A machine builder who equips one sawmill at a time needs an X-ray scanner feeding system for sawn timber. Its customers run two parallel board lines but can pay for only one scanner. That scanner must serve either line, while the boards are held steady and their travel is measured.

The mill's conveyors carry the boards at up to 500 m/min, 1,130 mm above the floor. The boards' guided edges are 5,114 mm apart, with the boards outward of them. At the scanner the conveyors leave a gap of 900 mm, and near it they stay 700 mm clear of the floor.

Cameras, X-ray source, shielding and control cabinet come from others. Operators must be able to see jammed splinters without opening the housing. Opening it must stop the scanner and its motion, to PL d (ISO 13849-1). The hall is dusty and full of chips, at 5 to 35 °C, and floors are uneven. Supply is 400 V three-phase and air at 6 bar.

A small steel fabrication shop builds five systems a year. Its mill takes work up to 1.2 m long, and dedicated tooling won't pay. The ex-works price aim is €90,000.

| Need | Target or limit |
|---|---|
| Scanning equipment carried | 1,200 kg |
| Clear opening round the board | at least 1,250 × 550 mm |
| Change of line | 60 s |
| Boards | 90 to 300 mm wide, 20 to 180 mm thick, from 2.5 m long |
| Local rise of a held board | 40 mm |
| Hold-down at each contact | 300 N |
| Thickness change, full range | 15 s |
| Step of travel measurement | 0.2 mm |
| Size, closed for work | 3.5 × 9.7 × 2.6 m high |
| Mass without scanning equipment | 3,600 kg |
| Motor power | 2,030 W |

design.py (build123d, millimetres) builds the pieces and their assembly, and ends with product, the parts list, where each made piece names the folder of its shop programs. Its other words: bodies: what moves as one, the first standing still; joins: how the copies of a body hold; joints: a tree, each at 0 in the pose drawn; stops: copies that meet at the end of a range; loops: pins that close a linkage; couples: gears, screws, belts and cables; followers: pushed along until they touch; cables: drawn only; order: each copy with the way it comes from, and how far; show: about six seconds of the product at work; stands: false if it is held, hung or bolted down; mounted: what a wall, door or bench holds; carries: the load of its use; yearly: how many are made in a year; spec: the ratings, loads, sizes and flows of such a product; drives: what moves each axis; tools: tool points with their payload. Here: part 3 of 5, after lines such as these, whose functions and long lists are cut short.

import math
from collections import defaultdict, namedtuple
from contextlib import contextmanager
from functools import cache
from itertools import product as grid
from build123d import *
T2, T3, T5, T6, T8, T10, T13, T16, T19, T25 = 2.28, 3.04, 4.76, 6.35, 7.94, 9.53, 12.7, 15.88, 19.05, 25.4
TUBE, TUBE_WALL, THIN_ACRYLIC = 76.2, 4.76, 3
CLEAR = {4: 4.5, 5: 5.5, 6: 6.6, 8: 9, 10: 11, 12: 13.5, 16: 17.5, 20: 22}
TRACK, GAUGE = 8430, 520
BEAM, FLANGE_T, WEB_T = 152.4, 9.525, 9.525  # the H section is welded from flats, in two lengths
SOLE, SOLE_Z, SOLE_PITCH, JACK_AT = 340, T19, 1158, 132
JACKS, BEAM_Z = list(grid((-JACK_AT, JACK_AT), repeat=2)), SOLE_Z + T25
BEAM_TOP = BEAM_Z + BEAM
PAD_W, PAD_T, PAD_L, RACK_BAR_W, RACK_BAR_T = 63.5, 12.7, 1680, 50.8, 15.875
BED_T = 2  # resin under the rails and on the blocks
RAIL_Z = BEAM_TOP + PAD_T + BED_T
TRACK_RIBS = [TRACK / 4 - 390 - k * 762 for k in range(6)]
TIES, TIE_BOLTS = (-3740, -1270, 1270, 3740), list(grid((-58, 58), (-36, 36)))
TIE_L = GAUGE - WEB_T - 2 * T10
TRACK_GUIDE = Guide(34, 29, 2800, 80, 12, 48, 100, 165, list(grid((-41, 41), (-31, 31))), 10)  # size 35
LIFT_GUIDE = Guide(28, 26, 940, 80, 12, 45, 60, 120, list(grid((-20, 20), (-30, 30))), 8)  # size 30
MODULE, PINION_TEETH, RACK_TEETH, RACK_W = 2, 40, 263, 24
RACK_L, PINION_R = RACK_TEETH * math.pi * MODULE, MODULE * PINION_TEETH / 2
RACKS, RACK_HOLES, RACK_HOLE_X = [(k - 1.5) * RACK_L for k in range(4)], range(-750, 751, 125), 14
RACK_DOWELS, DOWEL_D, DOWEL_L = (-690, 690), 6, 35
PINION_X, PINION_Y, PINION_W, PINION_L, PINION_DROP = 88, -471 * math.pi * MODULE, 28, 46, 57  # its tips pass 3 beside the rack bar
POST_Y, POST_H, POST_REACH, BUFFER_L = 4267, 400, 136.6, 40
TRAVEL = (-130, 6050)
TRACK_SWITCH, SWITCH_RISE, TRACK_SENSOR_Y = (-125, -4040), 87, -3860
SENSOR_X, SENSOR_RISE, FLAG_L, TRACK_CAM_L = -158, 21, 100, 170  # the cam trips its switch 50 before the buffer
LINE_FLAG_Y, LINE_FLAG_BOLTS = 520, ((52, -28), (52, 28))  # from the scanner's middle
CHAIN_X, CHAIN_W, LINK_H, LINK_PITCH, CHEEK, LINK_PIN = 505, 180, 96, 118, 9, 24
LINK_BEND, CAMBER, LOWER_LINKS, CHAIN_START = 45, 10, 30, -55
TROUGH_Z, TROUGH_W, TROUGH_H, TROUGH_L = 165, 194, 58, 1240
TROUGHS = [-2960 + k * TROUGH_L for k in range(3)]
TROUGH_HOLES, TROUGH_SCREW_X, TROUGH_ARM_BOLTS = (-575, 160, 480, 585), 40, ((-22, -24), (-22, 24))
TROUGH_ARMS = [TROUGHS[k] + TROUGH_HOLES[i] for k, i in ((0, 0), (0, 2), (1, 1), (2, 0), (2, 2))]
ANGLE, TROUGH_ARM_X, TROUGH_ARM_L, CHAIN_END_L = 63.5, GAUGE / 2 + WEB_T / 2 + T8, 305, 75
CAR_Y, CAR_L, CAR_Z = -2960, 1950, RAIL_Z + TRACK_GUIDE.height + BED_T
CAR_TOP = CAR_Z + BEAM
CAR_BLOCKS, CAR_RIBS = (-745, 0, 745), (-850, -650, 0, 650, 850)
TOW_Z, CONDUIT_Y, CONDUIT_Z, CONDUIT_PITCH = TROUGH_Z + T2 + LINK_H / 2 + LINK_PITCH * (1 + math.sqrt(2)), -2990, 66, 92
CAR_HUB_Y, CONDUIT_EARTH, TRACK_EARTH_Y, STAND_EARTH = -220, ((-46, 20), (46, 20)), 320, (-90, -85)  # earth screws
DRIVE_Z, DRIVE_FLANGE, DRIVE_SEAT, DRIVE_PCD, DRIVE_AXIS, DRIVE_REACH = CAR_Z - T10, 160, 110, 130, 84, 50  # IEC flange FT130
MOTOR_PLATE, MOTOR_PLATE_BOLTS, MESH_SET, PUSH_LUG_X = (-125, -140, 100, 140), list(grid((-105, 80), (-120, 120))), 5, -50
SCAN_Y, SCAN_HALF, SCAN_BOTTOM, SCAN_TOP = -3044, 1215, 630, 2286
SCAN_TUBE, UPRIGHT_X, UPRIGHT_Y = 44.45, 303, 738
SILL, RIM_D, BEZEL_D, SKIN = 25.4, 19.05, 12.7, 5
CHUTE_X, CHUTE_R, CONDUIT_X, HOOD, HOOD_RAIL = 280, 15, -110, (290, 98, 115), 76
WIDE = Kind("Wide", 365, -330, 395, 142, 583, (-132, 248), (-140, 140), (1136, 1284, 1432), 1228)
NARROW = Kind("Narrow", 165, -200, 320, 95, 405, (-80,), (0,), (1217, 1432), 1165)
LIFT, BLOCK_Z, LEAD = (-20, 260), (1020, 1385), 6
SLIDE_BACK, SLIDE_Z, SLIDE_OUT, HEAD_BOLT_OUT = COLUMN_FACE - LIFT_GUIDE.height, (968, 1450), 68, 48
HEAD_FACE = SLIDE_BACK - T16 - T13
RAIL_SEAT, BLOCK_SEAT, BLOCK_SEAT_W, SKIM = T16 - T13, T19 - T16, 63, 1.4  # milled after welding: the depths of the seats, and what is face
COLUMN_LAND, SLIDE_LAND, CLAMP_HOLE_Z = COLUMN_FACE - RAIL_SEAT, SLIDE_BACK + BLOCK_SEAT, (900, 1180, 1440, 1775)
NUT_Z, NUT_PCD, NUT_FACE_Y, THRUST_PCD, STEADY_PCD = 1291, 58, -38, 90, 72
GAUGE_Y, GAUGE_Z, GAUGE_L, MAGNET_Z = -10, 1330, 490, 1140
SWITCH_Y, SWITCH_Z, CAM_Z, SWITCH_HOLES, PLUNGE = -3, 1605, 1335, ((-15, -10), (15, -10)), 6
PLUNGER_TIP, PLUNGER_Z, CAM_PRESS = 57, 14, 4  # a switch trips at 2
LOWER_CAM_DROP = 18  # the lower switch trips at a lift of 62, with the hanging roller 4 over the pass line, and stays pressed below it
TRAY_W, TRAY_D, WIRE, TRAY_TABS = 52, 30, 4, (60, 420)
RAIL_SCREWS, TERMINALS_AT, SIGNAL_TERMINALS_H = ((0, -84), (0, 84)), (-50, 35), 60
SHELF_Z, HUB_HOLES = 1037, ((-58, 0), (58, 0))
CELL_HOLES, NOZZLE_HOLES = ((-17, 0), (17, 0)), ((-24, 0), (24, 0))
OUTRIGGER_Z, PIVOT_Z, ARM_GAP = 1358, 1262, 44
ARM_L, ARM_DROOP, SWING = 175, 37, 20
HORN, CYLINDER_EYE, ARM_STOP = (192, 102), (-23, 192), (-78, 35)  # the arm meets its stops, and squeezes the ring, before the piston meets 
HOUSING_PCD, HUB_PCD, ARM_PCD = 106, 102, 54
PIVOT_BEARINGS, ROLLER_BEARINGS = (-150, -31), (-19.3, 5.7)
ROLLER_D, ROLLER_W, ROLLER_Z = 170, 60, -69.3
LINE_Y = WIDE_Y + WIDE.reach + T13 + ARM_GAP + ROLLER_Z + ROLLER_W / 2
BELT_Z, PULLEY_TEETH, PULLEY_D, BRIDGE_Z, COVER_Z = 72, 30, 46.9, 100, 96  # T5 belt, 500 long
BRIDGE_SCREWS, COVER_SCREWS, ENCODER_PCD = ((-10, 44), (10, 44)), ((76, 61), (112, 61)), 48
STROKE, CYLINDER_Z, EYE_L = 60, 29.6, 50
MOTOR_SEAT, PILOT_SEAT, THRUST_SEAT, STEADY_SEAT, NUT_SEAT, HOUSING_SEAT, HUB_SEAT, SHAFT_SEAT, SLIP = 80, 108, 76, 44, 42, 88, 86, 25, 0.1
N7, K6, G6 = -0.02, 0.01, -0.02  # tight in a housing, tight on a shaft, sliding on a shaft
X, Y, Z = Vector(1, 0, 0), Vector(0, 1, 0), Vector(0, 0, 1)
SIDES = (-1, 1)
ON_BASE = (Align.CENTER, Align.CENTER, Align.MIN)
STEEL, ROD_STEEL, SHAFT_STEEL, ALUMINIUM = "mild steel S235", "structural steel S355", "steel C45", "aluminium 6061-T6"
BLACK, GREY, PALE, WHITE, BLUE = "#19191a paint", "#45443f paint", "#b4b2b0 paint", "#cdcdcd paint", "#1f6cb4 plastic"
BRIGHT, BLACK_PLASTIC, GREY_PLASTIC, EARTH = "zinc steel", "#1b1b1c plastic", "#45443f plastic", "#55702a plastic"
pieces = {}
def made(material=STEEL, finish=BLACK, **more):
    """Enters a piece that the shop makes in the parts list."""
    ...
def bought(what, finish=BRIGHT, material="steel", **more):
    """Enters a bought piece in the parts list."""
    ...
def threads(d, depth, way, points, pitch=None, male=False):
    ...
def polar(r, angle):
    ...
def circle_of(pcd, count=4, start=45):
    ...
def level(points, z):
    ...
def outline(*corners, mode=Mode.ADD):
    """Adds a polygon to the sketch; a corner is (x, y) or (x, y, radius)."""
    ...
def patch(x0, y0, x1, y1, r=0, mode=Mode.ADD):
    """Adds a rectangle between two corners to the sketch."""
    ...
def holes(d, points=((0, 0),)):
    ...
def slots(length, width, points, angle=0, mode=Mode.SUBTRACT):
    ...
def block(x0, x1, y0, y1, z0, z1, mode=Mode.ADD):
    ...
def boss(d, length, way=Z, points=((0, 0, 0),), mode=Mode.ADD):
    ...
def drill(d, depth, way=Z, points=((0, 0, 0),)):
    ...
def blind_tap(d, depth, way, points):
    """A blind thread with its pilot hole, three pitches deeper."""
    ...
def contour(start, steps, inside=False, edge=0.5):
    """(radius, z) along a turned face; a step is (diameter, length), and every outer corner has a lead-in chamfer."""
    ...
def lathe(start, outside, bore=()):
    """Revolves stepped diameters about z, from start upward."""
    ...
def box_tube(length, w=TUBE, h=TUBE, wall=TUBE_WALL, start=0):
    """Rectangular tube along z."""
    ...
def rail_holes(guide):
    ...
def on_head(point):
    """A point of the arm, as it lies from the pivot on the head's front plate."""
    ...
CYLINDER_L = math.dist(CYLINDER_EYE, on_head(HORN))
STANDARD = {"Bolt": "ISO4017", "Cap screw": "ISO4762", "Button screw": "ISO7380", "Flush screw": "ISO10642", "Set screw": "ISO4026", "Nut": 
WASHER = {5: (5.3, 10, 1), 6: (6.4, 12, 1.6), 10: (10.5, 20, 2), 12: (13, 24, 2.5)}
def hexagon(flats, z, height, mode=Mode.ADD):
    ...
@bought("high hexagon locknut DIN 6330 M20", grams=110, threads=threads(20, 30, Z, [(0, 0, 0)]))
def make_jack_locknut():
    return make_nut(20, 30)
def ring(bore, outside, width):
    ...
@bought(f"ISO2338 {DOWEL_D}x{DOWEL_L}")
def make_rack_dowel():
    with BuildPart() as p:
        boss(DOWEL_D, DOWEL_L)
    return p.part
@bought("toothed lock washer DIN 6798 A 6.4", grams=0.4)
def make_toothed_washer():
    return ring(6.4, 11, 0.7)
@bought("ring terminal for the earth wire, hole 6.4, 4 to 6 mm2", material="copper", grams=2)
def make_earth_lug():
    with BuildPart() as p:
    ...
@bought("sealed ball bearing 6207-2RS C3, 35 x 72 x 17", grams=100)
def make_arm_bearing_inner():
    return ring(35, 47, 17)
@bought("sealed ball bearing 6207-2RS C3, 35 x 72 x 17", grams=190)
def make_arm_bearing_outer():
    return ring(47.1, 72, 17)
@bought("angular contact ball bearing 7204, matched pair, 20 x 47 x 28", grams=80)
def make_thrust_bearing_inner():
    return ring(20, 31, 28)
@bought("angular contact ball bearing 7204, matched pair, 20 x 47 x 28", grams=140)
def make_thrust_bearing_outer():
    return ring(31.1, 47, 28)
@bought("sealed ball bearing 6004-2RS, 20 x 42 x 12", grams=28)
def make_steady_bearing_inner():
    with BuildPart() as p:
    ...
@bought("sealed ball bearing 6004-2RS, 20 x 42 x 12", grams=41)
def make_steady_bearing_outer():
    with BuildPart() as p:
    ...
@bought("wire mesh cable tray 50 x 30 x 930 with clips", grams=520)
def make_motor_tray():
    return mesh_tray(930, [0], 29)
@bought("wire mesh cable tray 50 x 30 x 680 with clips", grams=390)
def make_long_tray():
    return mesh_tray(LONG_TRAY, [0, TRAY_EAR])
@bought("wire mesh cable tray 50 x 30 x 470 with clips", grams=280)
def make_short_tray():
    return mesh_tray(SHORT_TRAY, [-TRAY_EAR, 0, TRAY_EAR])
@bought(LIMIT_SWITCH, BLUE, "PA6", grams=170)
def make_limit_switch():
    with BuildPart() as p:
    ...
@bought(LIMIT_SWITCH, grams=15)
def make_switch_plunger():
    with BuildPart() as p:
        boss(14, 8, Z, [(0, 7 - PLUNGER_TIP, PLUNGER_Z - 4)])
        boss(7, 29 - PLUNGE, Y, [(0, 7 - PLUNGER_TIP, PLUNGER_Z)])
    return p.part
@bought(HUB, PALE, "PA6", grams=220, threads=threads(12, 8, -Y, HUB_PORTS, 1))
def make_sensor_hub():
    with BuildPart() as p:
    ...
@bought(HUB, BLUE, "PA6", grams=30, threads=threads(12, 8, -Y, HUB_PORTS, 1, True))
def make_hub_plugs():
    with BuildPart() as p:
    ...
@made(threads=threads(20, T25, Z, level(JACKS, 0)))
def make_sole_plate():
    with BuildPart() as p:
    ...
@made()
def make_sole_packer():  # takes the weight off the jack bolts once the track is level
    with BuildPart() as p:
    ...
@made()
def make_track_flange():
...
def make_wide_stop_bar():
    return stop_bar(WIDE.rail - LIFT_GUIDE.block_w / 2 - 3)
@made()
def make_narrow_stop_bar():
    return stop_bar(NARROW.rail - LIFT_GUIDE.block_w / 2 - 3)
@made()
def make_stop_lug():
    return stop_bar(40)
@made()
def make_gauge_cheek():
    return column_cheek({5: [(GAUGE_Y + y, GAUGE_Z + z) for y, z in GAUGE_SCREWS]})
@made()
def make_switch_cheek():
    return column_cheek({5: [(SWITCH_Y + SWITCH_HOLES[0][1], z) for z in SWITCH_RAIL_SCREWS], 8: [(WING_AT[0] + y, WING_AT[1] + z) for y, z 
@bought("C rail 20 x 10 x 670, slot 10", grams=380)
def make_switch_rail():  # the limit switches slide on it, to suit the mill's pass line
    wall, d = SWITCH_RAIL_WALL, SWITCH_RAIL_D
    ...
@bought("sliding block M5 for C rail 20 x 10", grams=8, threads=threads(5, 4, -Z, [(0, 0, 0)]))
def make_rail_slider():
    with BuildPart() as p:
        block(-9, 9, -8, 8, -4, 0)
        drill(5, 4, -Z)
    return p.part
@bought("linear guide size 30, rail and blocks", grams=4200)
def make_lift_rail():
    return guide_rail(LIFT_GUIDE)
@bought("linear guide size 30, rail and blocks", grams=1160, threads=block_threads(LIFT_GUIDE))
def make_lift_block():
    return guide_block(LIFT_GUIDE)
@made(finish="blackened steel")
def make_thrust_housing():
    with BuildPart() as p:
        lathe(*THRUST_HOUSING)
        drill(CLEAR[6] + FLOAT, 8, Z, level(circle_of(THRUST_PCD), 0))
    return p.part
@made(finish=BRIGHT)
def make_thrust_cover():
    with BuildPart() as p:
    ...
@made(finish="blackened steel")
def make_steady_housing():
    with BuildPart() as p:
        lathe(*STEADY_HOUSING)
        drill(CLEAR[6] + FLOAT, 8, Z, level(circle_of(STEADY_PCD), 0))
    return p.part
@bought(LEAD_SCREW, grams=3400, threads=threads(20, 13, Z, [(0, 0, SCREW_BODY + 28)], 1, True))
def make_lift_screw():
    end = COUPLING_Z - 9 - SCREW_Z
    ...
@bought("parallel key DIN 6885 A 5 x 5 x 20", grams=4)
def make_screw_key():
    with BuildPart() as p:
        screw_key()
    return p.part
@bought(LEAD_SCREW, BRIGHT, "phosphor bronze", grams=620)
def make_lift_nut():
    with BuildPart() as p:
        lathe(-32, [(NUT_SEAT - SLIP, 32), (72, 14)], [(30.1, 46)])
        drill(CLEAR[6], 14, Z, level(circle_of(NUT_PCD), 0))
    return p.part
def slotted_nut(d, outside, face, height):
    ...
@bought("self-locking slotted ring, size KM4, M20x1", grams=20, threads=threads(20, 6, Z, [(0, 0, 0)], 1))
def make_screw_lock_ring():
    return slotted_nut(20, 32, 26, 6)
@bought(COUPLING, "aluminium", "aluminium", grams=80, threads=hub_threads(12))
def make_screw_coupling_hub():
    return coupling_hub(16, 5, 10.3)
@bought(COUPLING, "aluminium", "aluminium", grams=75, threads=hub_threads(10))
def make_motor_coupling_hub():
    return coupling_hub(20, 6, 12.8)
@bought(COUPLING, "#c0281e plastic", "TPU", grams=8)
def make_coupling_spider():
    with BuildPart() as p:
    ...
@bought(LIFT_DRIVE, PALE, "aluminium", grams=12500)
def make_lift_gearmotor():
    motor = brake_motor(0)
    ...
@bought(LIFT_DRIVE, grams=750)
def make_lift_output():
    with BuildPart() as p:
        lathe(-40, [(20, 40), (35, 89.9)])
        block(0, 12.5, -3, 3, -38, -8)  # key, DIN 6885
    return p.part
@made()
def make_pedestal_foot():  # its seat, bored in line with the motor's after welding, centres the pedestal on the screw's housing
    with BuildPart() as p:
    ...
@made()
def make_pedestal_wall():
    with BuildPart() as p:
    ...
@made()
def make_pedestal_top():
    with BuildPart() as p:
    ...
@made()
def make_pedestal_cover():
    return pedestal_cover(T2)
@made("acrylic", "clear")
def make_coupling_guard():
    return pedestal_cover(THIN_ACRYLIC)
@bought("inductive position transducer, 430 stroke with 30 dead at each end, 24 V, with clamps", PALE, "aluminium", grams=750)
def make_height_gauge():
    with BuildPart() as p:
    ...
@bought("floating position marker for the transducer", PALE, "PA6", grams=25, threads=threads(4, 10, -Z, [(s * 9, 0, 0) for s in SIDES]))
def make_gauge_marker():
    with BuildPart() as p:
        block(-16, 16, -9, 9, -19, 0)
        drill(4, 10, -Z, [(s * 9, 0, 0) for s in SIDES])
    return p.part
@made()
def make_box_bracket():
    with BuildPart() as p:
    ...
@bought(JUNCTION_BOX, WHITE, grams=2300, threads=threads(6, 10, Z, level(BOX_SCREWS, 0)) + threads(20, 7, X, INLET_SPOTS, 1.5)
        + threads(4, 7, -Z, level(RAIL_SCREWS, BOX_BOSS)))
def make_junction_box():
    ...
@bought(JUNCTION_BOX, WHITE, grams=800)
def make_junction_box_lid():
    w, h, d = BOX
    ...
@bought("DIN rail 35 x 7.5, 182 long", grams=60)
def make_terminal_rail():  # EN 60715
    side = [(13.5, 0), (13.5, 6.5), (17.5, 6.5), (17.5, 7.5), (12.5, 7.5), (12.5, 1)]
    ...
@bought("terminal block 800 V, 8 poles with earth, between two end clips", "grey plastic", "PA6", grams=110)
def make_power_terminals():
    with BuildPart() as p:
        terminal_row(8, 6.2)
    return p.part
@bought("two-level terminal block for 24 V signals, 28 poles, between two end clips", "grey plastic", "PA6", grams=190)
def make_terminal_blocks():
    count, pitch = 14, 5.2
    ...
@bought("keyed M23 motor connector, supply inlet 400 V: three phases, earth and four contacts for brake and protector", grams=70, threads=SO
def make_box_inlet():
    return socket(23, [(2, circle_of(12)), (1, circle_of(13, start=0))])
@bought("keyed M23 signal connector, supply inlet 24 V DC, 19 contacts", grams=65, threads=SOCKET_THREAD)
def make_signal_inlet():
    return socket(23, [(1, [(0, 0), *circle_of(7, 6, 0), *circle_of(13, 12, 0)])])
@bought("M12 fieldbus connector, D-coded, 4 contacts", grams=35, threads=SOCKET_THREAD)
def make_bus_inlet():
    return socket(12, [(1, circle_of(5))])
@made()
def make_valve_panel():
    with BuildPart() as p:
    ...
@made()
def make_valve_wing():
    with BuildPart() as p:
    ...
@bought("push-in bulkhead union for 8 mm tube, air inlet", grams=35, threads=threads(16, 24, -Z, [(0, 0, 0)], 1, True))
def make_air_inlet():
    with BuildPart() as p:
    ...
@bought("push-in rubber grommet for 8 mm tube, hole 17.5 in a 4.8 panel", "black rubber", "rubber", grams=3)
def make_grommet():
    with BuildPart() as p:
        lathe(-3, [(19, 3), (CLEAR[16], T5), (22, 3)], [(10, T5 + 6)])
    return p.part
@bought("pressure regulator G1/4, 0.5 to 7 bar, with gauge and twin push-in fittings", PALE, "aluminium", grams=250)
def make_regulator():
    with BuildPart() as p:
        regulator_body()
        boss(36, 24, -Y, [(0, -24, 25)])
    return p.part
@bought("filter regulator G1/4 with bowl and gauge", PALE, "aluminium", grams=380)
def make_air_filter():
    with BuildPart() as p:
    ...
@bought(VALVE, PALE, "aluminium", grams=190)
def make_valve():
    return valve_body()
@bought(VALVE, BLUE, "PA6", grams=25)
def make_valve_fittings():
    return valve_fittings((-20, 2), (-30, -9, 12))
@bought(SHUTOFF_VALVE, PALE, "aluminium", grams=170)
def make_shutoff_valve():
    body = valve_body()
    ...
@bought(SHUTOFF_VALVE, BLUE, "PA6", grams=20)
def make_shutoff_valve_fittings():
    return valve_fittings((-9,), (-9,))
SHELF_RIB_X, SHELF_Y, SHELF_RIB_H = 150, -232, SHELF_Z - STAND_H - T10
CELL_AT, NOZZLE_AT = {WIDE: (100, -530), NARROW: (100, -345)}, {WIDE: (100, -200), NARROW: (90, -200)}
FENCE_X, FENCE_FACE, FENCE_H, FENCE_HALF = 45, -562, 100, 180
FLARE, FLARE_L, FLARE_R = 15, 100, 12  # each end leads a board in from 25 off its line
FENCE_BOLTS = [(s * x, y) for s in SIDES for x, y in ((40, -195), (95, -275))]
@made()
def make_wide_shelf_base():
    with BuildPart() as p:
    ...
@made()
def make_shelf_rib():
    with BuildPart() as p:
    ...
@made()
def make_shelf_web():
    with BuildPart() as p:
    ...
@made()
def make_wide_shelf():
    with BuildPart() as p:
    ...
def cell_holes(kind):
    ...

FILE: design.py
@made()
def make_board_fence():
    edge = FENCE_FACE - 4
    with BuildPart() as p:
        with BuildSketch():
            outline((-250, edge, 8), (410, edge, 8), (410, -500, 20), (135, -360, 40), (135, -170, 8), (-135, -170, 8), (-135, -360, 40), (-250, -500, 20))
            holes(CLEAR[10], FENCE_BOLTS)
            cell_holes(WIDE)
        extrude(amount=T13)
    return p.part


def fence_openings(mode):
    for x in (CELL_AT[WIDE][0] - FENCE_X, FENCE_X - CELL_AT[WIDE][0]):
        patch(x - 20, -10, x + 20, 46, 4, mode)
    slots(56, 14, [(s * 124, 36) for s in SIDES], mode=mode)


@made()
def make_fence_wall():
    tip = Vector(FENCE_HALF, 0) + Vector(polar(FLARE_L, FLARE))
    heel = tip + Vector(polar(T8, FLARE + 90))
    side = [(FENCE_HALF, 0, FLARE_R + T8), (tip.X, tip.Y), (heel.X, heel.Y), (FENCE_HALF - T8 * math.tan(math.radians(FLARE / 2)), T8, FLARE_R)]
    with BuildPart() as p:
        with BuildSketch():
            outline(*side, *[(-c[0], *c[1:]) for c in side[::-1]])
        extrude(amount=FENCE_H)
        top = p.edges().group_by(Axis.Z)[-1].sort_by(Axis.X)
        fillet([top[0], top[-1]], T8)
        with BuildSketch(Plane.XZ):
            fence_openings(Mode.ADD)
        extrude(amount=-T8, mode=Mode.SUBTRACT)
    return p.part


@made()
def make_narrow_shelf_base():
    with BuildPart() as p:
        with BuildSketch():
            patch(-155, -198, 155, -132, 8)
            holes(CLEAR[10], shelf_bolts(NARROW))
        extrude(amount=T10)
    return p.part


@made()
def make_narrow_shelf_web():
    with BuildPart() as p:
        with BuildSketch():
            patch(-110, 0, 110, SHELF_RIB_H)
        extrude(amount=T10 / 2, both=True)
    return p.part


@made()
def make_narrow_shelf():
    with BuildPart() as p:
        with BuildSketch():
            patch(-125, -365, 125, -145, 6)
            cell_holes(NARROW)
        extrude(amount=T13)
    return p.part


@bought("diffuse photoelectric sensor 24 V with background suppression, M12 plug", BLUE, "ABS", grams=40)
def make_photocell():
    with BuildPart() as p:
        with BuildSketch():
            RectangleRounded(46, 32, 3)
            holes(CLEAR[4], CELL_HOLES)
        extrude(amount=16)
        lens = Plane((0, -10, 10), z_dir=Z - Y)  # looks up and out at 45 degrees
        split(bisect_by=lens, keep=Keep.BOTTOM)
        boss(12, 3, lens.z_dir, [lens.origin])
        boss(11, 8, Y, [(0, 16, 8)])
    return p.part


@bought("flat air nozzle G1/4 on a mounting block", PALE, "aluminium", grams=110)
def make_air_nozzle():
    with BuildPart() as p:
        block(-32, 32, -12, 12, 0, 16)
        boss(20, 44)
        block(-16, 16, -40, 12, 40, 48)
        drill(CLEAR[4], 16, Z, level(NOZZLE_HOLES, 0))
    return p.part


# ---------------------------------------------------------------- Heads

def head_bolts(kind):
    x = kind.rail + HEAD_BOLT_OUT
    return [(s * x, z) for s in SIDES for z in kind.head_rows] + [(0, kind.head_rows[0]), (0, kind.head_rows[-1])]


def block_bolts(kind, z):
    return [(s * kind.rail + u, z + v) for s in SIDES for u, v in LIFT_GUIDE.holes]


def slide(kind):
    """The blocks' seats, milled after welding, are z = 0."""
    half = kind.rail + SLIDE_OUT
    with BuildPart() as p:
        with BuildSketch(Plane.XY.offset(-BLOCK_SEAT)):
            outline((25 - half, SLIDE_Z[0], 8), (half - 25, SLIDE_Z[0], 8), (half - 25, 1080, 10), (half, 1105, 10), (half, SLIDE_Z[1], 8),
                    (-half, SLIDE_Z[1], 8), (-half, 1105, 10), (25 - half, 1080, 10))
            patch(40 - kind.rail, kind.head_rows[0] - 135, kind.rail - 40, kind.head_rows[0] - 35, 12, Mode.SUBTRACT)
            holes(CLEAR[8], block_bolts(kind, BLOCK_Z[0]))
            holes(12, head_bolts(kind))
        extrude(amount=T19)
        for s in SIDES:
            block(s * kind.rail - BLOCK_SEAT_W / 2, s * kind.rail + BLOCK_SEAT_W / 2, *SLIDE_Z, -BLOCK_SEAT, 0, Mode.SUBTRACT)
        with Locations(*level(block_bolts(kind, BLOCK_Z[1]), T16)):
            CounterSinkHole(CLEAR[8] / 2, 9.1, counter_sink_angle=90)
        for side in SIDES:
            blind_tap(5, 10, X * -side, [(side * half, MAGNET_Z + s * 8, T16 / 2) for s in SIDES])
    return p.part


@made()
def make_wide_slide():
    return slide(WIDE)


@made()
def make_narrow_slide():
    return slide(NARROW)


@made()
def make_nut_bracket():
    with BuildPart() as p:
        with BuildSketch():
            outline((-40, SLIDE_LAND), (40, SLIDE_LAND), (40, 40, 25), (-40, 40, 25))
            holes(NUT_SEAT)
            holes(6, circle_of(NUT_PCD))
        extrude(amount=T25)
        block(-40, 40, NUT_FACE_Y, 40, T25 - SKIM, T25, Mode.SUBTRACT)  # faced and bored square to the blocks' seats after welding
    return p.part


def switch_cam(flat):
    crest = SWITCH_Y - PLUNGER_TIP + CAM_PRESS - SLIDE_LAND
    with BuildPart() as p:
        with BuildSketch():
            outline((0, -flat - 20), (crest - 11, -flat - 20), (crest, -flat), (crest, flat), (crest - 11, flat + 20), (0, flat + 20))
        extrude(amount=T8)
    return p.part


@made()
def make_switch_cam():
    return switch_cam(22)


@made()
def make_lower_cam():
    return switch_cam(LOWER_CAM_DROP - LIFT[0] + 1)


@made()
def make_marker_link():
    root = SLIDE_BACK - T16 / 2
    with BuildPart() as p:
        with BuildSketch():
            patch(root - 8, -16, root + 8, 16, 3)
            patch(root, -8, GAUGE_Y + 16, 8, 2)
            holes(CLEAR[5], [(root, s * 8) for s in SIDES])
            holes(CLEAR[4], [(GAUGE_Y + s * 9, 0) for s in SIDES])
        extrude(amount=T8)
    return p.part


def head_plate(kind):
    half = kind.rail + SLIDE_OUT
    with BuildPart() as p:
        with BuildSketch():
            patch(-half, kind.head_rows[0] - 20, half, SLIDE_Z[1] + 2, 10)
            holes(CLEAR[12], head_bolts(kind) + [(x, OUTRIGGER_Z) for x in kind.outriggers])
        extrude(amount=T13)
    return p.part


@made()
def make_wide_head_plate():
    return head_plate(WIDE)


@made()
def make_narrow_head_plate():
    return head_plate(NARROW)


def hub_place(kind):
    """How far along the outrigger its sensor hub sits."""
    return 170 if kind is WIDE else 85


def outrigger(kind):
    with BuildPart() as p:
        box_tube(kind.reach + HEAD_FACE)
        drill(4, TUBE_WALL, -X, [(TUBE / 2, 0, hub_place(kind) + z) for z, _ in HUB_HOLES])
    return p.part


@made()
def make_wide_outrigger():
    return outrigger(WIDE)


@made()
def make_narrow_outrigger():
    return outrigger(NARROW)


def head_gusset(reach, drop):
    with BuildPart() as p:
        with BuildSketch():
            outline((0, 0), (0, -drop), (10, -drop), (reach, -10), (reach, 0))
        extrude(amount=T10 / 2, both=True)
    return p.part


@made()
def make_wide_head_gusset():
    return head_gusset(200, 150)


@made()
def make_narrow_head_gusset():
    return head_gusset(130, 78)


def front_plate(kind, edge):
    with BuildPart() as p:
        with BuildSketch():
            outline(*edge)
            with Locations(*[(x, PIVOT_Z) for x in kind.pivots]):
                holes(HOUSING_SEAT)
                holes(8, circle_of(HOUSING_PCD))
                holes(CLEAR[10], [CYLINDER_EYE])
                holes(CLEAR[16], [on_head(ARM_STOP)])
        extrude(amount=T13)
    return p.part


@made()
def make_wide_front_plate():
    return front_plate(WIDE, [(-200, 1194, 50), (-70, 1194, 40), (-62, 1310, 40), (-10, 1374, 60), (95, 1374, 60), (172, 1290, 40), (182, 1194, 40),
                              (308, 1194, 40), (326, 1285, 20), (398, 1312, 12), (398, 1340, 20), (285, 1482, 25), (-165, 1482, 15), (-200, 1420, 20)])


@made()
def make_narrow_front_plate():
    return front_plate(NARROW, [(-148, 1194, 50), (-20, 1194, 40), (-2, 1285, 20), (52, 1308, 12), (52, 1400, 20), (-40, 1482, 25), (-113, 1482, 15), (-148, 1420, 20)])


# ---------------------------------------------------------------- Swing arms

PIVOT_HOUSING = (PIVOT_BEARINGS[0], [(HOUSING_SEAT - SLIP, 106), (124, 10), (HOUSING_SEAT - SLIP, 20)], [(72 + N7, 17), (64, 102), (72 + N7, 17)])  # seats for bearings 6207
PIVOT_SHAFT = (PIVOT_BEARINGS[0] + 0.5, [(35 + G6, 135.5), (44, 2), (72, 12), (SHAFT_SEAT - SLIP, 10)])  # slides in by hand; the cap clamps both inner rings
PIVOT_RELIEF = [(18, -131), (17, -128), (17, -36), (18, -33)]  # between the two seats
PIVOT_SPACER = (0, [(44, 46), (63, 10), (44, 46)], [(35.5, 102)])  # its collar keeps it in line until the shaft is in
PIVOT_CAP = (0, [(44, 2), (108, 12), (70, 4)], [(13.5, 18)])
ROLLER_HUB = (ROLLER_BEARINGS[0], [(HUB_SEAT - SLIP, 32), (118, 10)], [(72 + N7, 17), (64, 8), (72 + N7, 17)])  # seats for bearings 6207
HUB_SPACER = (0, [(44, 8)], [(35.5, 8)])
ROLLER_AXLE = (-46.8, [(25 + G6, 19.5), (44, 8), (35 + K6, 52), (22, 19.3), (10 + G6, 27)])
AXLE_THREAD = (21.7, 32.7)  # M35 x 1.5
AXLE_KEY_Z, AXLE_KEY_L, AXLE_KEY_W, AXLE_KEY_FLOOR, ROLLER_KEYWAY = -37.5, 14, 8, 8.5, 15.8  # DIN 6885
ROLLER_TREAD = contour(0, [(ROLLER_D, ROLLER_W)], edge=2)
CYLINDER_POST = (0, [(25, ARM_GAP + T13)])
STOP_RING, STOP_D, STOP_TAP = 15, 36, 21
RING_BORE, RING_D, RING_Z = 28, 56, 1  # the dog passes behind the ring
RING_TOP, STOP_WASHER = RING_Z + STOP_RING, (11, 34, 3)
STOP_POST = (-ARM_GAP - 10, [(17.2, 10), (STOP_D, ARM_GAP + RING_Z), (RING_BORE, STOP_RING)])  # the lift's peak force bends it with 120 MPa
HORN_SPACER = (0, [(19, 8.8)], [(12.1, 8.8)])
ROLLER_WASHER = (0, [(44, 5)], [(11, 5)])
ROLLER_BORE = [(74, 0), (68, 22), (13, 22), (12.5, 22.5), (12.5, 41.5), (13, 42), (68, 42), (74, ROLLER_W)]


@made(ALUMINIUM, "aluminium")
def make_pivot_housing():
    with BuildPart() as p:
        lathe(*PIVOT_HOUSING)
        drill(CLEAR[8], 10, Z, level(circle_of(HOUSING_PCD), -ARM_GAP))
    return p.part


@made(SHAFT_STEEL, "blackened steel")
def make_pivot_shaft():
    with BuildPart() as p:
        lathe(*PIVOT_SHAFT)
        with BuildSketch(Plane.XZ):
            outline(*PIVOT_RELIEF)
        revolve(axis=Axis.Z, mode=Mode.SUBTRACT)
        drill(8, 12, -Z, level(circle_of(ARM_PCD), 0))
        blind_tap(12, 26, Z, [(0, 0, PIVOT_SHAFT[0])])
    return p.part


@made(finish="blackened steel")
def make_pivot_spacer():
    with BuildPart() as p:
        lathe(*PIVOT_SPACER)
    return p.part


@made(ALUMINIUM, "aluminium")
def make_pivot_cap():
    with BuildPart() as p:
        lathe(*PIVOT_CAP)
    return p.part


@made()
def make_swing_arm():
    r = RING_D / 2
    x, y = ARM_STOP[0], ARM_STOP[1] - r * math.sqrt(2)  # the corner of a right-angled saddle, rounded to lie on the stop's ring
    with BuildPart() as p:
        with BuildSketch():
            outline((x - r, y + r, 3), (x - r, -6, 10), (-30, -58, 40), (ARM_L + 62, -62, 60), (ARM_L + 62, 35, 60), (HORN[0] + 22, 72, 20),
                    (HORN[0] + 22, HORN[1] + 22, 20), (HORN[0] - 16, HORN[1] + 22, 20), (120, 76, 30), (55, 76, 30), (0, 90, 30), (-53, 94, 4), (-16, 58, 30), (x, y, r))
            holes(SHAFT_SEAT)
            holes(CLEAR[8], circle_of(ARM_PCD))
            holes(10, [HORN])
            holes(6, COVER_SCREWS)
            with Locations((ARM_L, 0)):
                holes(HUB_SEAT)
                holes(CLEAR[5], circle_of(HUB_PCD))
        extrude(amount=T13)
    return p.part


@made()
def make_stop_dog():  # on the arm's back; it meets the stop post at the top of the swing, so that the lift never loads the cylinder
    face = -STOP_D / 2
    with BuildPart() as p:
        with BuildSketch():
            outline((68, face), (38, face - 40), (47, face - 50), (98, face - 10), (98, face))
        extrude(amount=T25)
    return p.part


BRIDGE_BAR = (38.1, 15.875)


@made()
def make_bridge_bar():
    with BuildPart() as p:
        Box(*BRIDGE_BAR, BRIDGE_Z - T13, align=ON_BASE)
        blind_tap(6, 14, -Z, [(x, 0, BRIDGE_Z - T13) for x, _ in BRIDGE_SCREWS])
    return p.part


@made()
def make_encoder_plate():
    with BuildPart() as p:
        with BuildSketch():
            Circle(45)
            patch(-22, 0, 22, 54, 4)
            holes(36.3)  # clamping flange 58, spigot 36
            holes(CLEAR[4], circle_of(ENCODER_PCD, 3, 90 + ARM_DROOP))
            slots(10, CLEAR[6], BRIDGE_SCREWS)  # to tension the belt
        extrude(amount=T5)
    return p.part


@made(ALUMINIUM, "aluminium")
def make_roller_hub():
    with BuildPart() as p:
        lathe(*ROLLER_HUB)
        drill(5, 10, Z, level(circle_of(HUB_PCD), T13))
    return p.part


@made(finish="blackened steel")
def make_hub_spacer():
    with BuildPart() as p:
        lathe(*HUB_SPACER)
    return p.part


@made(SHAFT_STEEL, "blackened steel")
def make_roller_axle():
    with BuildPart() as p:
        lathe(*ROLLER_AXLE)
        with BuildSketch(Plane.YZ.offset(AXLE_KEY_FLOOR)), Locations((0, AXLE_KEY_Z)):  # keyway, DIN 6885
            SlotOverall(AXLE_KEY_L, AXLE_KEY_W, rotation=90)
        extrude(amount=5, mode=Mode.SUBTRACT)
        blind_tap(10, 20, Z, [(0, 0, ROLLER_AXLE[0])])
    return p.part


@bought("parallel key DIN 6885 A 8 x 7 x 14", grams=6)
def make_roller_key():
    with BuildPart() as p:
        with BuildSketch(Plane.YZ.offset(AXLE_KEY_FLOOR)):
            SlotOverall(AXLE_KEY_L, AXLE_KEY_W, rotation=90)
        extrude(amount=7)
    return p.part


@made(ALUMINIUM, "aluminium")
def make_roller():
    with BuildPart() as p:
        with BuildSketch(Plane.XZ):
            Polygon(*ROLLER_TREAD, *ROLLER_BORE[::-1], align=None)
        revolve(axis=Axis.Z)
        block(0, ROLLER_KEYWAY, -AXLE_KEY_W / 2, AXLE_KEY_W / 2, 0, ROLLER_W, Mode.SUBTRACT)  # keyway, DIN 6885
    return p.part


@made(ALUMINIUM, "#1f5ca4 paint")
def make_roller_washer():
    with BuildPart() as p:
        lathe(*ROLLER_WASHER)
    return p.part


@bought("self-locking slotted ring, size KM7, M35x1.5", grams=55, threads=threads(35, 8, Z, [(0, 0, 0)], 1.5))
def make_axle_lock_ring():
    return slotted_nut(35, 52, 44, 8)


@bought("timing pulley T5, 30 teeth, bore 10", "aluminium", "aluminium", grams=80, threads=threads(4, 11, -X, [(16, 0, 13)]))
def make_pulley():
    with BuildPart() as p:
        with BuildSketch():
            Circle(PULLEY_D / 2)
            with PolarLocations(PULLEY_D / 2, PULLEY_TEETH):
                Rectangle(2.6, 2.4, mode=Mode.SUBTRACT)
        extrude(amount=6, both=True)
        boss(53, 1, Z, [(0, 0, -7), (0, 0, 6)])
        boss(32, 12, Z, [(0, 0, 7)])
        drill(10, 26, Z, [(0, 0, -7)])
        drill(4, 13, -X, [(16, 0, 13)])
    return p.part


@bought("timing belt 10 T5 500", "black rubber", "rubber", grams=12)
def make_encoder_belt():
    with BuildPart() as p:
        with BuildSketch(), Locations((ARM_L / 2, 0)):
            SlotCenterToCenter(ARM_L, PULLEY_D + 2.5)
            SlotCenterToCenter(ARM_L, PULLEY_D + 0.1, mode=Mode.SUBTRACT)
        extrude(amount=5, both=True)
    return p.part


def cover_lug():
    patch(66, 49.5, 122, 70, 4)
    holes(CLEAR[6], COVER_SCREWS)


@made()
def make_cover_strap():
    with BuildPart() as p:
        with BuildSketch():
            cover_lug()
        extrude(amount=T3)
    return p.part


@made("PETG", BLACK_PLASTIC)
def make_right_belt_cover():
    with BuildPart() as p:
        with BuildSketch(Plane.XY.offset(T13 + 11)), Locations((ARM_L / 2, 0)):
            SlotCenterToCenter(ARM_L, 104)
        extrude(amount=COVER_Z - T13 - 11)
        chamfer(p.edges().group_by(Axis.Z)[-1], 2)
        with BuildSketch(), Locations((ARM_L / 2, 0)):
            SlotCenterToCenter(ARM_L, 98)
        extrude(amount=COVER_Z - 3, mode=Mode.SUBTRACT)
        with BuildSketch():  # open round the encoder's pulley
            patch(-60, -60, 28, 60)
            Circle(47)
        extrude(amount=COVER_Z, mode=Mode.SUBTRACT)
        with BuildSketch(Plane.XY.offset(T13)):  # fixing lug
            cover_lug()
        extrude(amount=COVER_Z - T13)
    return p.part


@made("PETG", BLACK_PLASTIC)
def make_left_belt_cover():
    right = make_right_belt_cover()
    with BuildPart() as p:
        mirror(right, Plane.XZ)
    return p.part


ENCODER = "incremental rotary encoder 58 mm, 5000 pulses, 24 V"


@bought(ENCODER, PALE, "aluminium", grams=270, threads=threads(4, 8, Z, level(circle_of(ENCODER_PCD, 3, 90), 0)))
def make_encoder():
    with BuildPart() as p:
        lathe(-10, [(36, 10), (58, 40), (52, 3)])
        boss(13, 14, Y, [(0, 26, 28)])  # M12 plug
        drill(4, 8, Z, level(circle_of(ENCODER_PCD, 3, 90), 0))
        drill(10.1, 30, Z, [(0, 0, -10)])
    return p.part


@bought(ENCODER, grams=30)
def make_encoder_shaft():
    with BuildPart() as p:
        lathe(-30, [(10, 49.9)])
    return p.part


@made()
def make_stop_post():
    with BuildPart() as p:
        lathe(*STOP_POST)
        blind_tap(10, STOP_TAP, -Z, [(0, 0, RING_TOP)])
    return p.part


@bought(f"polyurethane buffer ring {RING_BORE} x {RING_D} x {STOP_RING}, 90 Shore A", "black rubber", "TPU", grams=34)
def make_arm_stop():
    return ring(RING_BORE, RING_D, STOP_RING)


@bought("extra large washer ISO 7094 M10, 11 x 34 x 3", "blackened steel", grams=19)
def make_stop_washer():
    return ring(*STOP_WASHER)


@made(finish=BRIGHT)
def make_cylinder_post():
    with BuildPart() as p:
        lathe(*CYLINDER_POST)
        blind_tap(10, 20, Z, [(0, 0, 0)])
        blind_tap(10, 20, -Z, [(0, 0, CYLINDER_POST[1][0][1])])
    return p.part


@made(finish=BRIGHT)
def make_horn_spacer():
    with BuildPart() as p:
        lathe(*HORN_SPACER)
    return p.part


@bought("shoulder screw ISO 7379 12 x 25, M10", grams=45, threads=threads(10, 16, -Z, [(0, 0, -25)], male=True))
def make_shoulder_screw():
    with BuildPart() as p:
        boss(18, 8)
        boss(11.97, 25, -Z)
        boss(10, 41, -Z)
        hexagon(6, 3, 5, Mode.SUBTRACT)
    return p.part


CYLINDER = f"pneumatic cylinder ISO 15552, 40 x {STROKE}, with spherical rear eye MP6, throttle fittings, piston sensor 24 V, and piloted check valve with hand vent at the rod side's port"
BARREL, PORTS, PISTON_SENSOR = (25, 130 + STROKE), (39, 116 + STROKE), (90, 118)
ROD_TIP = CYLINDER_L - EYE_L + 17

@bought(CYLINDER, PALE, "aluminium", grams=960)
def make_cylinder_barrel():
    """Along z from the rear eye, whose pin lies along y."""
    with BuildPart() as p:
        with BuildSketch(Plane.XY.offset(BARREL[0])):
            RectangleRounded(50, 50, 8)
            with PolarLocations(25, 4), GridLocations(1, 16, 1, 2):  # sensor slots
                Rectangle(6, 5, mode=Mode.SUBTRACT)
        extrude(amount=BARREL[1] - BARREL[0])
        with BuildSketch(Plane.XY.offset(BARREL[0]), Plane.XY.offset(BARREL[1] - 28)):
            RectangleRounded(54, 54, 6)
        extrude(amount=28)
        boss(35, 20, Z, [(0, 0, BARREL[1])])
        boss(34, 12, Y, [(0, -6, 0)])
        boss(19, 16, Y, [(0, -8, 0)])
        block(-17, 17, -6, 6, 0, BARREL[0])
        boss(15, 20, X, [(27, 0, z) for z in PORTS])  # G1/4 ports
        block(22, 31, -10.5, 10.5, *PISTON_SENSOR)  # stops the lift when the arm has 5 degrees left
        block(26, 43, -11, 11, PISTON_SENSOR[1] + 6, PORTS[1] + 12)  # check valve: keeps the arm up when a stop vents the station
        boss(8, 5, X, [(43, 0, PORTS[1] - 38)])  # its hand vent
        boss(9, 6, -Z, [(38, 0, PISTON_SENSOR[1] + 6)])  # its pilot port, and the branch at the pressing port that feeds it
        boss(9, 10, Z, [(38, 0, PORTS[0] + 4)])
        drill(12.02, 26, Y, [(0, -13, 0)])
        drill(7, 5, -Z, level(grid((-19, 19), repeat=2), BARREL[1]))  # bolt square 38
        drill(40, STROKE + 24, -Z, [(0, 0, BARREL[1] - 30)])
        drill(16.06, 50, Z, [(0, 0, BARREL[1] - 30)])
    return p.part


@bought(CYLINDER, grams=275, threads=threads(12, 24, -Z, [(0, 0, ROD_TIP)], 1.25, True))
def make_cylinder_rod():
    piston = ROD_TIP - STROKE - 108
    with BuildPart() as p:
        lathe(piston, [(39.9, 24), (16, ROD_TIP - 48 - piston), (12, 24)])
    return p.part


@bought("spherical rod end 12, M12x1.25", grams=110, threads=threads(12, 22, Z, [(0, 0, -EYE_L)], 1.25))
def make_rod_end():
    with BuildPart() as p:
        lathe(-EYE_L, [(22, 7), (17, 30)])
        boss(32, 12, Y, [(0, -6, 0)])
        boss(19, 16, Y, [(0, -8, 0)])
        drill(12.02, 20, Y, [(0, -10, 0)])
        drill(12, 22, Z, [(0, 0, -EYE_L)])
    return p.part


# ---------------------------------------------------------------- Placing

class Frame:
    """An origin and three axes. In a mirrored station the axes are left-handed."""

    def __init__(self, origin=(0, 0, 0), x=X, y=Y, z=Z):
        self.origin, self.x, self.y, self.z = Vector(origin), x, y, z
        self.mirrored = x.cross(y).dot(z) < 0

    def way(self, v):
        v = Vector(v)
        return self.x * v.X + self.y * v.Y + self.z * v.Z

    def point(self, *p):
        return self.origin + self.way(p)

    def axes(self, p, x=X, y=Y, z=Z):
        return Frame(self.point(*p), self.way(x), self.way(y), self.way(z))

    def at(self, x=0, y=0, z=0, up=Z, right=None):
        right = (Y if abs(up.X) > 0.99 else X) if right is None else right
        return self.axes((x, y, z), right, up.cross(right), up)

    def turned(self, angle):
        return self.at(right=Vector(polar(1, angle)))


FLOOR = Frame()
places, bodies = defaultdict(list), defaultdict(list, frame=[])
joins, joints, stops, loops, couples, followers, drives, tools, cables, mounted, order = ([] for _ in range(11))
benches, carriers = [order], ["frame"]


def numbers(v):
    return [round(c, 5) for c in v]


def copies(name, part):
    """The piece at each of its places. At a mirrored place it is turned over on its own plane of symmetry."""
    def turned_over(frame):
        middle, spots = part.center(), [f.center(CenterOf.MASS) for f in part.faces()]
        for axis in (Z, Y, X):
            flip = lambda v: v - axis * (2 * v.dot(axis))
            if all(any((flip(a - middle) + middle - b).length < 0.2 for b in spots) for a in spots[::1 + len(spots) // 60]):
                return frame.axes(middle - flip(middle), flip(X), flip(Y), flip(Z))
        raise ValueError(f"{name} needs a left and a right hand")
    frames = [turned_over(f) if f.mirrored else f for f in places[name]]
    return [Location(Plane(f.origin, f.x, f.z)) * part for f in frames]


@contextmanager
def moving(body):
    carriers.append(body)
    yield body
    carriers.pop()


def step(names, way, travel=60):
    """way is the direction that they come from, or a list of moves from their place outward."""
    how = {"path": [numbers(v) for v in way]} if isinstance(way, list) else {"in_place": way} if isinstance(way, str) else {"from": numbers(way), "travel": travel}
    benches[-1].append({"put": names, **how})


@contextmanager
def aside(name, way, travel):
    """What is put together inside is built on the bench, and then goes in as one."""
    benches.append([])
    yield
    steps = benches.pop()
    benches[-1].append({"group": name, "steps": steps})
    step(["@" + name], way, travel)


def place(piece, frame, body=None, **joined):
    places[piece].append(frame)
    name = f"{piece}-{len(places[piece])}"
    bodies[body or carriers[-1]].append(name)
    for how, others in joined.items():
        joins.extend([name, other, how] for other in ([others] if isinstance(others, str) else others))
    return name


def put(piece, frame, way=None, travel=60, **joined):
    name = place(piece, frame, **joined)
    step([name], frame.z if way is None else way, travel)
    return name


def put_all(piece, frames, way=None, travel=60, **joined):
    names = [place(piece, frame, **joined) for frame in frames]
    step(names, frames[0].z if way is None else way, travel)
    return names


def fasten(kind, size, frame, points=((0, 0),), z=0, clear=5, then=()):
    """Screws or nuts of one size on the plane z of the frame; then lists the moves from above their holes to the outside."""
    piece, travel = f"{kind} {size}", float(size.partition("x")[2] or 30) + clear
    pieces[piece] = {"bought": f"{STANDARD[kind]} {size}"}
    return put_all(piece, [frame.at(x, y, z) for x, y in points], [frame.z * travel, *then] if then else None, travel)


def bearing(piece, frame, inner_body, outer_body, seat, way=None, travel=40):
    rings = [place(piece + " inner", frame, inner_body), place(piece + " outer", frame, outer_body, press=seat)]
    step(rings, frame.z if way is None else way, travel)
    return rings[0]


def joint(name, kind, on, frame, limits=None, **more):
    """The body of that name moves about or along the frame's z."""
    axis = frame.z * (-1 if frame.mirrored and kind == "hinge" else 1)
    joints.append({"name": name, "type": kind, "on": on, "moves": name, "at": numbers(frame.origin), "axis": numbers(axis), **({"range": list(limits)} if limits else {}), **more})


def sensor_hub(frame):
    step([place("Sensor hub", frame), place("Hub plugs", frame)], frame.z)
    fasten("Cap screw", "M4x20", frame, HUB_HOLES, 14)
    return frame


def tray(piece, frame, ear=0):
    put(piece, frame)
    fasten("Button screw", "M5x10", frame, [(ear, y) for y in TRAY_TABS], 4.5)


def limit_switch(frame, cam, screw, pressed=0):
    body = f"plunger {len(followers) + 1}"
    plunger = place("Switch plunger", frame.at(y=pressed), body)
    step([place("Limit switch", frame), plunger], frame.z)
    fasten("Cap screw", screw, frame, SWITCH_HOLES, 32)
    joint(body, "slide", "frame", frame.at(0, -32, PLUNGER_Z, Y), (-pressed, PLUNGE - pressed))
    followers.append({"joint": body, "between": [plunger, cam], "toward": -1})
    return frame


def terminals(frame):
    """A DIN rail with the 400 V terminals and, apart from them, those for 24 V."""
    rail = put("Terminal rail", frame, travel=120)
    fasten("Cap screw", "M4x6", frame, RAIL_SCREWS, 1, 110)
    for piece, y in zip(("Power terminals", "Terminal blocks"), TERMINALS_AT):
        put(piece, frame.at(y=y), travel=120, snap=rail)


def earth(frame):
    """A ring terminal under a screw of its own, on bare steel. Returns the end of its wire."""
    put("Earth lug", frame, travel=25)
    put("Toothed washer", frame.at(z=1), travel=25)
    fasten("Cap screw", "M6x8", frame, z=1.7, clear=20)
    return run(carriers[-1], frame, (0, 20, 3), (0, 42, 8))


def run(body, frame, *points):
    return [(body, frame.point(*p)) for p in points]


def cable(d, *runs, finish="black rubber"):
    way = [stop for part in runs for stop in part]
    heading = lambda k: sum(((b[1] - a[1]).normalized() for a, b in zip(way[max(k - 1, 0):k + 1], way[max(k, 1):k + 2])), Vector()).normalized()
    cables.append({"d": d, "finish": finish, "through": [[body, numbers(p), numbers(heading(k))] for k, (body, p) in enumerate(way)]})


# ---------------------------------------------------------------- Track, carriage and scanner

def h_beam(frame, bottom, web, top, ribs):
    """Welds a beam along y; ribs gives their places for each side."""
    lower = put(bottom, frame)
    middle = put(web, frame.at(z=BEAM / 2, up=-X, right=Z), Z, weld=lower)
    upper = put(top, frame.at(z=BEAM - FLANGE_T), weld=middle)
    for s, row in ribs.items():
        put_all("Beam rib", [frame.at(s * WEB_T / 2, y, BEAM / 2, Y * -s, X * s) for y in row], frame.x * s, 90, weld=middle)
    return lower, middle, upper


def track_beam(s):
    beam = FLOOR.at(s * GAUGE / 2, 0, BEAM_Z)
    soles = [beam.at(0, (k - 3.5) * SOLE_PITCH, -T25) for k in range(8)]
    jacks = [(x, sole.origin.Y + y) for sole in soles for x, y in JACKS]
    with aside(f"track beam {s}", X * s, 200):
        halves = {}
        for k in SIDES:
            lower, _, upper = halves[k] = h_beam(beam.axes((0, k * TRACK / 4, 0), X, Y * -k), "Track flange", "Track web", "Track flange", {side: TRACK_RIBS for side in SIDES})
            for sole in soles[:4] if k < 0 else soles[4:]:
                mounted.append(put("Sole packer", sole.at(up=-Z), weld=put("Sole plate", sole, -Z, weld=lower)))  # slid in and welded on site, after levelling
        joins.extend([*butt, "weld"] for butt in zip(*halves.values()))
        put_all("Jack locknut", [beam.at(*p) for p in jacks])
        fasten("Bolt", "M20x100", beam, jacks, 100 - BEAM_Z)
        for y in RACKS if s > 0 else ():
            put("Rack bar", beam.at(-(BEAM + RACK_BAR_W) / 2, y, BEAM - RACK_BAR_T), weld=halves[1 if y > 0 else -1][2])
        for k in range(-2, 3):
            put("Rail pad", beam.at(0, k * PAD_L, BEAM), weld=[half[2] for side, half in halves.items() if side * k >= 0])
        upper = halves[s][2]
        end = FLOOR.turned(90 + 90 * s).at(z=BEAM_TOP)
        stand = put("Switch stand", end.at(*TRACK_SWITCH).at(y=T6 / 2, up=-Y), Z, weld=upper)
        shelf = end.at(*TRACK_SWITCH, SWITCH_RISE).turned(90)
        put("Switch plate", shelf, weld=stand)
        sensors = [end.at(SENSOR_X, TRACK_SENSOR_Y, SENSOR_RISE)]
        if s < 0:  # one at each line
            sensors += [end.at(-GAUGE - SENSOR_X, k * LINE_Y + LINE_FLAG_Y, SENSOR_RISE, right=-X) for k in SIDES]
        for sensor in sensors:
            flange = halves[1 if sensor.origin.Y > 0 else -1][2]
            put("Sensor lug", sensor, weld=put("Sensor post", sensor.at(-42, 0, -SENSOR_RISE, X), Z, weld=flange))
    put_all("Proximity switch", sensors)
    put_all("Sensor locknut", [sensor.at(z=T10) for sensor in sensors])
    switch = limit_switch(shelf.at(z=T5), f"Track cam-{1 + (s > 0)}", "M5x45")
    for kind, z in (("Washer", 0), ("Nut", WASHER[5][2])):
        fasten(kind, "M5", shelf.at(up=-Z, right=-X), SWITCH_HOLES, z)
    return switch, sensors

def track():
    ends = [track_beam(-1)]
    for y in TIES:
        with aside(f"tie {y}", X, 200):
            tube = put("Track tie", FLOOR.at(-TIE_L / 2, y, BEAM_Z + BEAM / 2, X))
            for s in SIDES:
                put("Tie plate", FLOOR.at(s * TIE_L / 2, y, BEAM_Z + BEAM / 2, X * s), weld=tube)
    ends.append(track_beam(1))
    for s in SIDES:
        fasten("Bolt", "M10x20", FLOOR.at(s * TIE_L / 2, 0, BEAM_Z + BEAM / 2, X * -s), [(tie + y, z) for tie in TIES for y, z in TIE_BOLTS], clear=130)
        put("Rail bed", FLOOR.at(s * GAUGE / 2, 0, RAIL_Z - BED_T), "poured")
        for k in (-1, 0, 1):
            rail = FLOOR.at(s * GAUGE / 2, k * TRACK_GUIDE.length, RAIL_Z)
            put("Track rail", rail)
            fasten("Cap screw", "M8x30", rail, [(0, y) for y in rail_holes(TRACK_GUIDE)], TRACK_GUIDE.rail_h - TRACK_GUIDE.sink)
    for y in RACKS:
        rack = FLOOR.at(PINION_X + PINION_R, y, BEAM_TOP)
        put("Rack", rack)
        fasten("Cap screw", "M6x35", rack, [(RACK_HOLE_X, v) for v in RACK_HOLES], RACK_W)
        put_all("Rack dowel", [rack.at(RACK_HOLE_X, v, RACK_W - DOWEL_L) for v in RACK_DOWELS], press=f"Rack bar-{len(places['Rack'])}")
    for y in TROUGH_ARMS:
        root = FLOOR.at(TROUGH_ARM_X - T8, y, BEAM_Z + BEAM / 2, X)
        with aside(f"trough arm {y}", [X * 80, Z * 200], 0):
            put("Trough arm", FLOOR.at(TROUGH_ARM_X, y + ANGLE - 10, TROUGH_Z, X, -Y), weld=put("Trough arm plate", root))
        fasten("Bolt", "M8x16", root, TROUGH_ARM_BOLTS, T8)
    floor = FLOOR.at(CHAIN_X, 0, TROUGH_Z)
    for y in TROUGHS:
        put("Trough", floor.at(y=y))
    fasten("Button screw", "M6x10", floor, grid((-TROUGH_SCREW_X, TROUGH_SCREW_X), TROUGH_ARMS[:-1]), T2)
    for y in TROUGHS[:-1]:
        butt = floor.at(y=y + TROUGH_L / 2)
        put("Trough splice", butt.at(z=-T8), X, 200)
        fasten("Button screw", "M6x10", butt, SPLICE_SCREWS, T2)
    return ends


def buffer_post(s):
    foot = FLOOR.turned(90 + 90 * s).at(-GAUGE / 2, -POST_Y)
    seat = foot.at(0, POST_REACH, POST_H - TUBE / 2, Y)
    with aside(f"buffer post {s}", -foot.y, 300):
        plate = put("Post foot", foot)
        post = put("Buffer post", foot.at(z=T16, right=-Y), weld=plate)
        put_all("Post gusset", [foot.at(x, -TUBE / 2, T16, -X, -Y) for x in (-26, 26)], -foot.y, weld=[plate, post])
        arm = put("Buffer arm", foot.at(0, POST_REACH, POST_H - TUBE / 2, -Y, Z), Z, 100, weld=post)
        put("Buffer seat", seat, weld=arm)
    mounted.append(plate)
    return put("Buffer", seat.at(z=T13))


HEADINGS = [0] * LOWER_LINKS + [LINK_BEND, 2 * LINK_BEND, 3 * LINK_BEND, 180 - CAMBER, 180 + CAMBER, 180]
BENDS = [b - a for a, b in zip([0, *HEADINGS], HEADINGS)]


def chain_frames():
    pin, frames = Vector(CHAIN_X, CHAIN_START, TROUGH_Z + T2 + LINK_H / 2), []
    for heading in HEADINGS:
        frames.append(FLOOR.at(*pin, Z.rotate(Axis.X, -heading)))
        pin = frames[-1].point(0, -LINK_PITCH, 0)
    return frames


LINKS = chain_frames()
TOW = FLOOR.at(CHAIN_X, LINKS[-1].origin.Y + CHAIN_END_L + T10, CAR_TOP, -Y)
INLET = FLOOR.at(CHAIN_X, TROUGHS[-1] + TROUGH_HOLES[-1], TROUGH_Z + T2)
CAR_CONDUIT = FLOOR.at(GAUGE / 2 + 58, CONDUIT_Y, CAR_TOP, X)
SCAN_CONDUIT = FLOOR.at(CONDUIT_X, SCAN_Y + UPRIGHT_Y + 18, SCAN_BOTTOM, -Y, -X)
SCAN_HOOD = SCAN_CONDUIT.at(y=SKIN + HOOD[1], up=-Z)
SCAN_TERMINALS = SCAN_HOOD.at(0, T3, HOOD_RAIL, Y, Z)


def conduit_glands(plate):
    spots = [(k * CONDUIT_PITCH, CONDUIT_Z) for k in (-1, 0, 1)]
    put_all("Conduit gland", [plate.at(*p, T6) for p in spots], travel=25)
    put_all("Gland ring", [plate.at(*p, up=-Z) for p in spots], travel=25)


def carriage():
    middle, motor = FLOOR.at(0, CAR_Y, CAR_Z), FLOOR.at(PINION_X, PINION_Y, DRIVE_Z, right=Y)
    for y in CAR_BLOCKS[::-1]:
        put_all("Track block", [FLOOR.at(s * GAUGE / 2, CAR_Y + y, RAIL_Z) for s in SIDES], -Y, 1400 + y)
    put_all("Block chock", [middle.at(s * GAUGE / 2, y, -BED_T) for s, y in grid(SIDES, CAR_BLOCKS)], "poured")
    hubs = [middle.at(s * GAUGE / 2 + BEAM / 2 - 14, CAR_HUB_Y, BEAM / 2, X) for s in SIDES]
    with aside("carriage", Z, 300):
        beams, bumpers, seats = {}, [], []
        for s, hub in zip(SIDES, hubs):
            side = middle.axes((s * GAUGE / 2, 0, 0), X * s)
            lower, web, upper = beams[s] = h_beam(side, "Carriage bottom flange", "Carriage web", "Carriage top flange", {1: CAR_RIBS, -1: (-955, 955)})
            seats += put_all("Scanner seat", [side.axes((0, y, BEAM), X, Y * end) for end, y in zip(SIDES, SEATS)], weld=upper)
            bumpers.append(put("Bumper plate", middle.at(s * GAUGE / 2, s * CAR_L / 2, 0, Y * s, X * -s), weld=web))
            put("Hub plate", hub, weld=[lower, upper])
        for s in SIDES:
            cross = put("Carriage cross beam", middle.at((BEAM - GAUGE) / 2, s * CAR_BLOCKS[-1], BEAM / 2, X), Z, 200, weld=[beams[k][i] for k in SIDES for i in (0, 2)])
            nose = middle.at(y=s * (CAR_BLOCKS[-1] + BEAM / 2), right=Y * s)
            put("Track cam", nose.at(0, TRACK_SWITCH[0] + PLUNGER_TIP - CAM_PRESS, 37), Y * s, weld=cross)
            put("Position flag", nose.at(0, SENSOR_X, -T10), -Z, weld=cross)
        plate, push = FLOOR.at(0, PINION_Y, DRIVE_Z), FLOOR.at(PUSH_LUG_X, PINION_Y, DRIVE_Z - T13 / 2, -X)
        put("Push lug", push, Z, weld=put("Drive plate", plate, -Z, weld=[beams[s][0] for s in SIDES]))
        put("Tow plate", TOW, Z, weld=beams[1][2])
        put("Conduit plate", CAR_CONDUIT, Z, weld=beams[1][2])
        flag = FLOOR.at(-GAUGE / 2, SCAN_Y + LINE_FLAG_Y, CAR_Z, -Z, -X)
        put("Line flag", flag)
        fasten("Washer", "M10", flag, LINE_FLAG_BOLTS, T10)
        fasten("Bolt", "M10x25", flag, LINE_FLAG_BOLTS, T10 + WASHER[10][2])
        shaft = plate.at(PINION_X)
        with aside("motor plate", -Z, 100):
            put("Pinion guard", shaft.at(-GUARD_W / 2, 0, -T13 - GUARD_H, right=-Y), -Z, weld=put("Motor plate", shaft.at(z=-T13)))
        fasten("Washer", "M12", shaft, MOTOR_PLATE_BOLTS, T10)
        fasten("Bolt", "M12x25", shaft, MOTOR_PLATE_BOLTS, T10 + WASHER[12][2])
        fasten("Nut", "M12", push, z=T13)
        fasten("Bolt", "M12x40", push, z=PUSH_LUG_X - PINION_X - MOTOR_PLATE[0] + 40)
        drive = [place("Traverse gearmotor", motor), place("Traverse output", shaft, "pinion")]
        step(drive, Z, 250)
        fasten("Cap screw", "M8x25", shaft.at(z=-T13, up=-Z), circle_of(DRIVE_PCD))
        with moving("pinion"):
            pinion, end = put("Pinion", shaft.at(z=-PINION_DROP), -Z), shaft.at(z=-PINION_DROP, up=-Z)
            put("Pinion washer", end)
            fasten("Bolt", "M10x25", end, z=T5)
    for s, side, at in grid(SIDES, SIDES, CAR_BLOCKS):
        row = [(s * GAUGE / 2 + x, at + y) for x, y in TRACK_GUIDE.holes if x * side > 0]
        fasten("Cap screw", "M10x25", middle, row, FLANGE_T, then=[X * s * 80] if side == s else [Y * (130 if (at or s) < 0 else -130), X * side * 50])
    conduit_glands(CAR_CONDUIT)
    joint("traverse", "slide", "frame", FLOOR.at(GAUGE / 2, CAR_Y, RAIL_Z + 20, Y), TRAVEL)
    joint("pinion", "hinge", "traverse", motor.at(z=40))
    couples.append({"follows": "pinion", "drive": "traverse", "ratio": -math.degrees(1 / PINION_R), "between": [pinion, "Rack-1"], "unit": True})
    drives.append({"joint": "traverse", "by": drive, "rated": 5000, "peak": 7500, "speed": 100, "brake": True})  # 200 N m on the pinion
    return bumpers, seats, motor, [sensor_hub(hub.at(0, 10, T6)) for hub in hubs]


def on_side(s, spot, inset=0, x=0):
    """The frame at a spot on the scanner's side s."""
    plane = side_plane(spot, inset, s * x)
    return scanner_face(s, s, 0).at(*plane.origin, plane.z_dir, plane.x_dir)


def scanner_face(sx, sy, x):
    return FLOOR.axes((sx * x, SCAN_Y, 0), Y * sy, Z, X * sx)


def panel_screws(frame, points):
    put_all("Panel screw", [frame.at(x, y, SKIN) for x, y in points], travel=17)


def skin_screws(s, skin):
    for flat in sorted({spot[0] for spot, _ in skin.screws}):
        put_all("Panel screw", [on_side(s, spot, -SKIN, x) for spot, x in skin.screws if spot[0] == flat], travel=17)
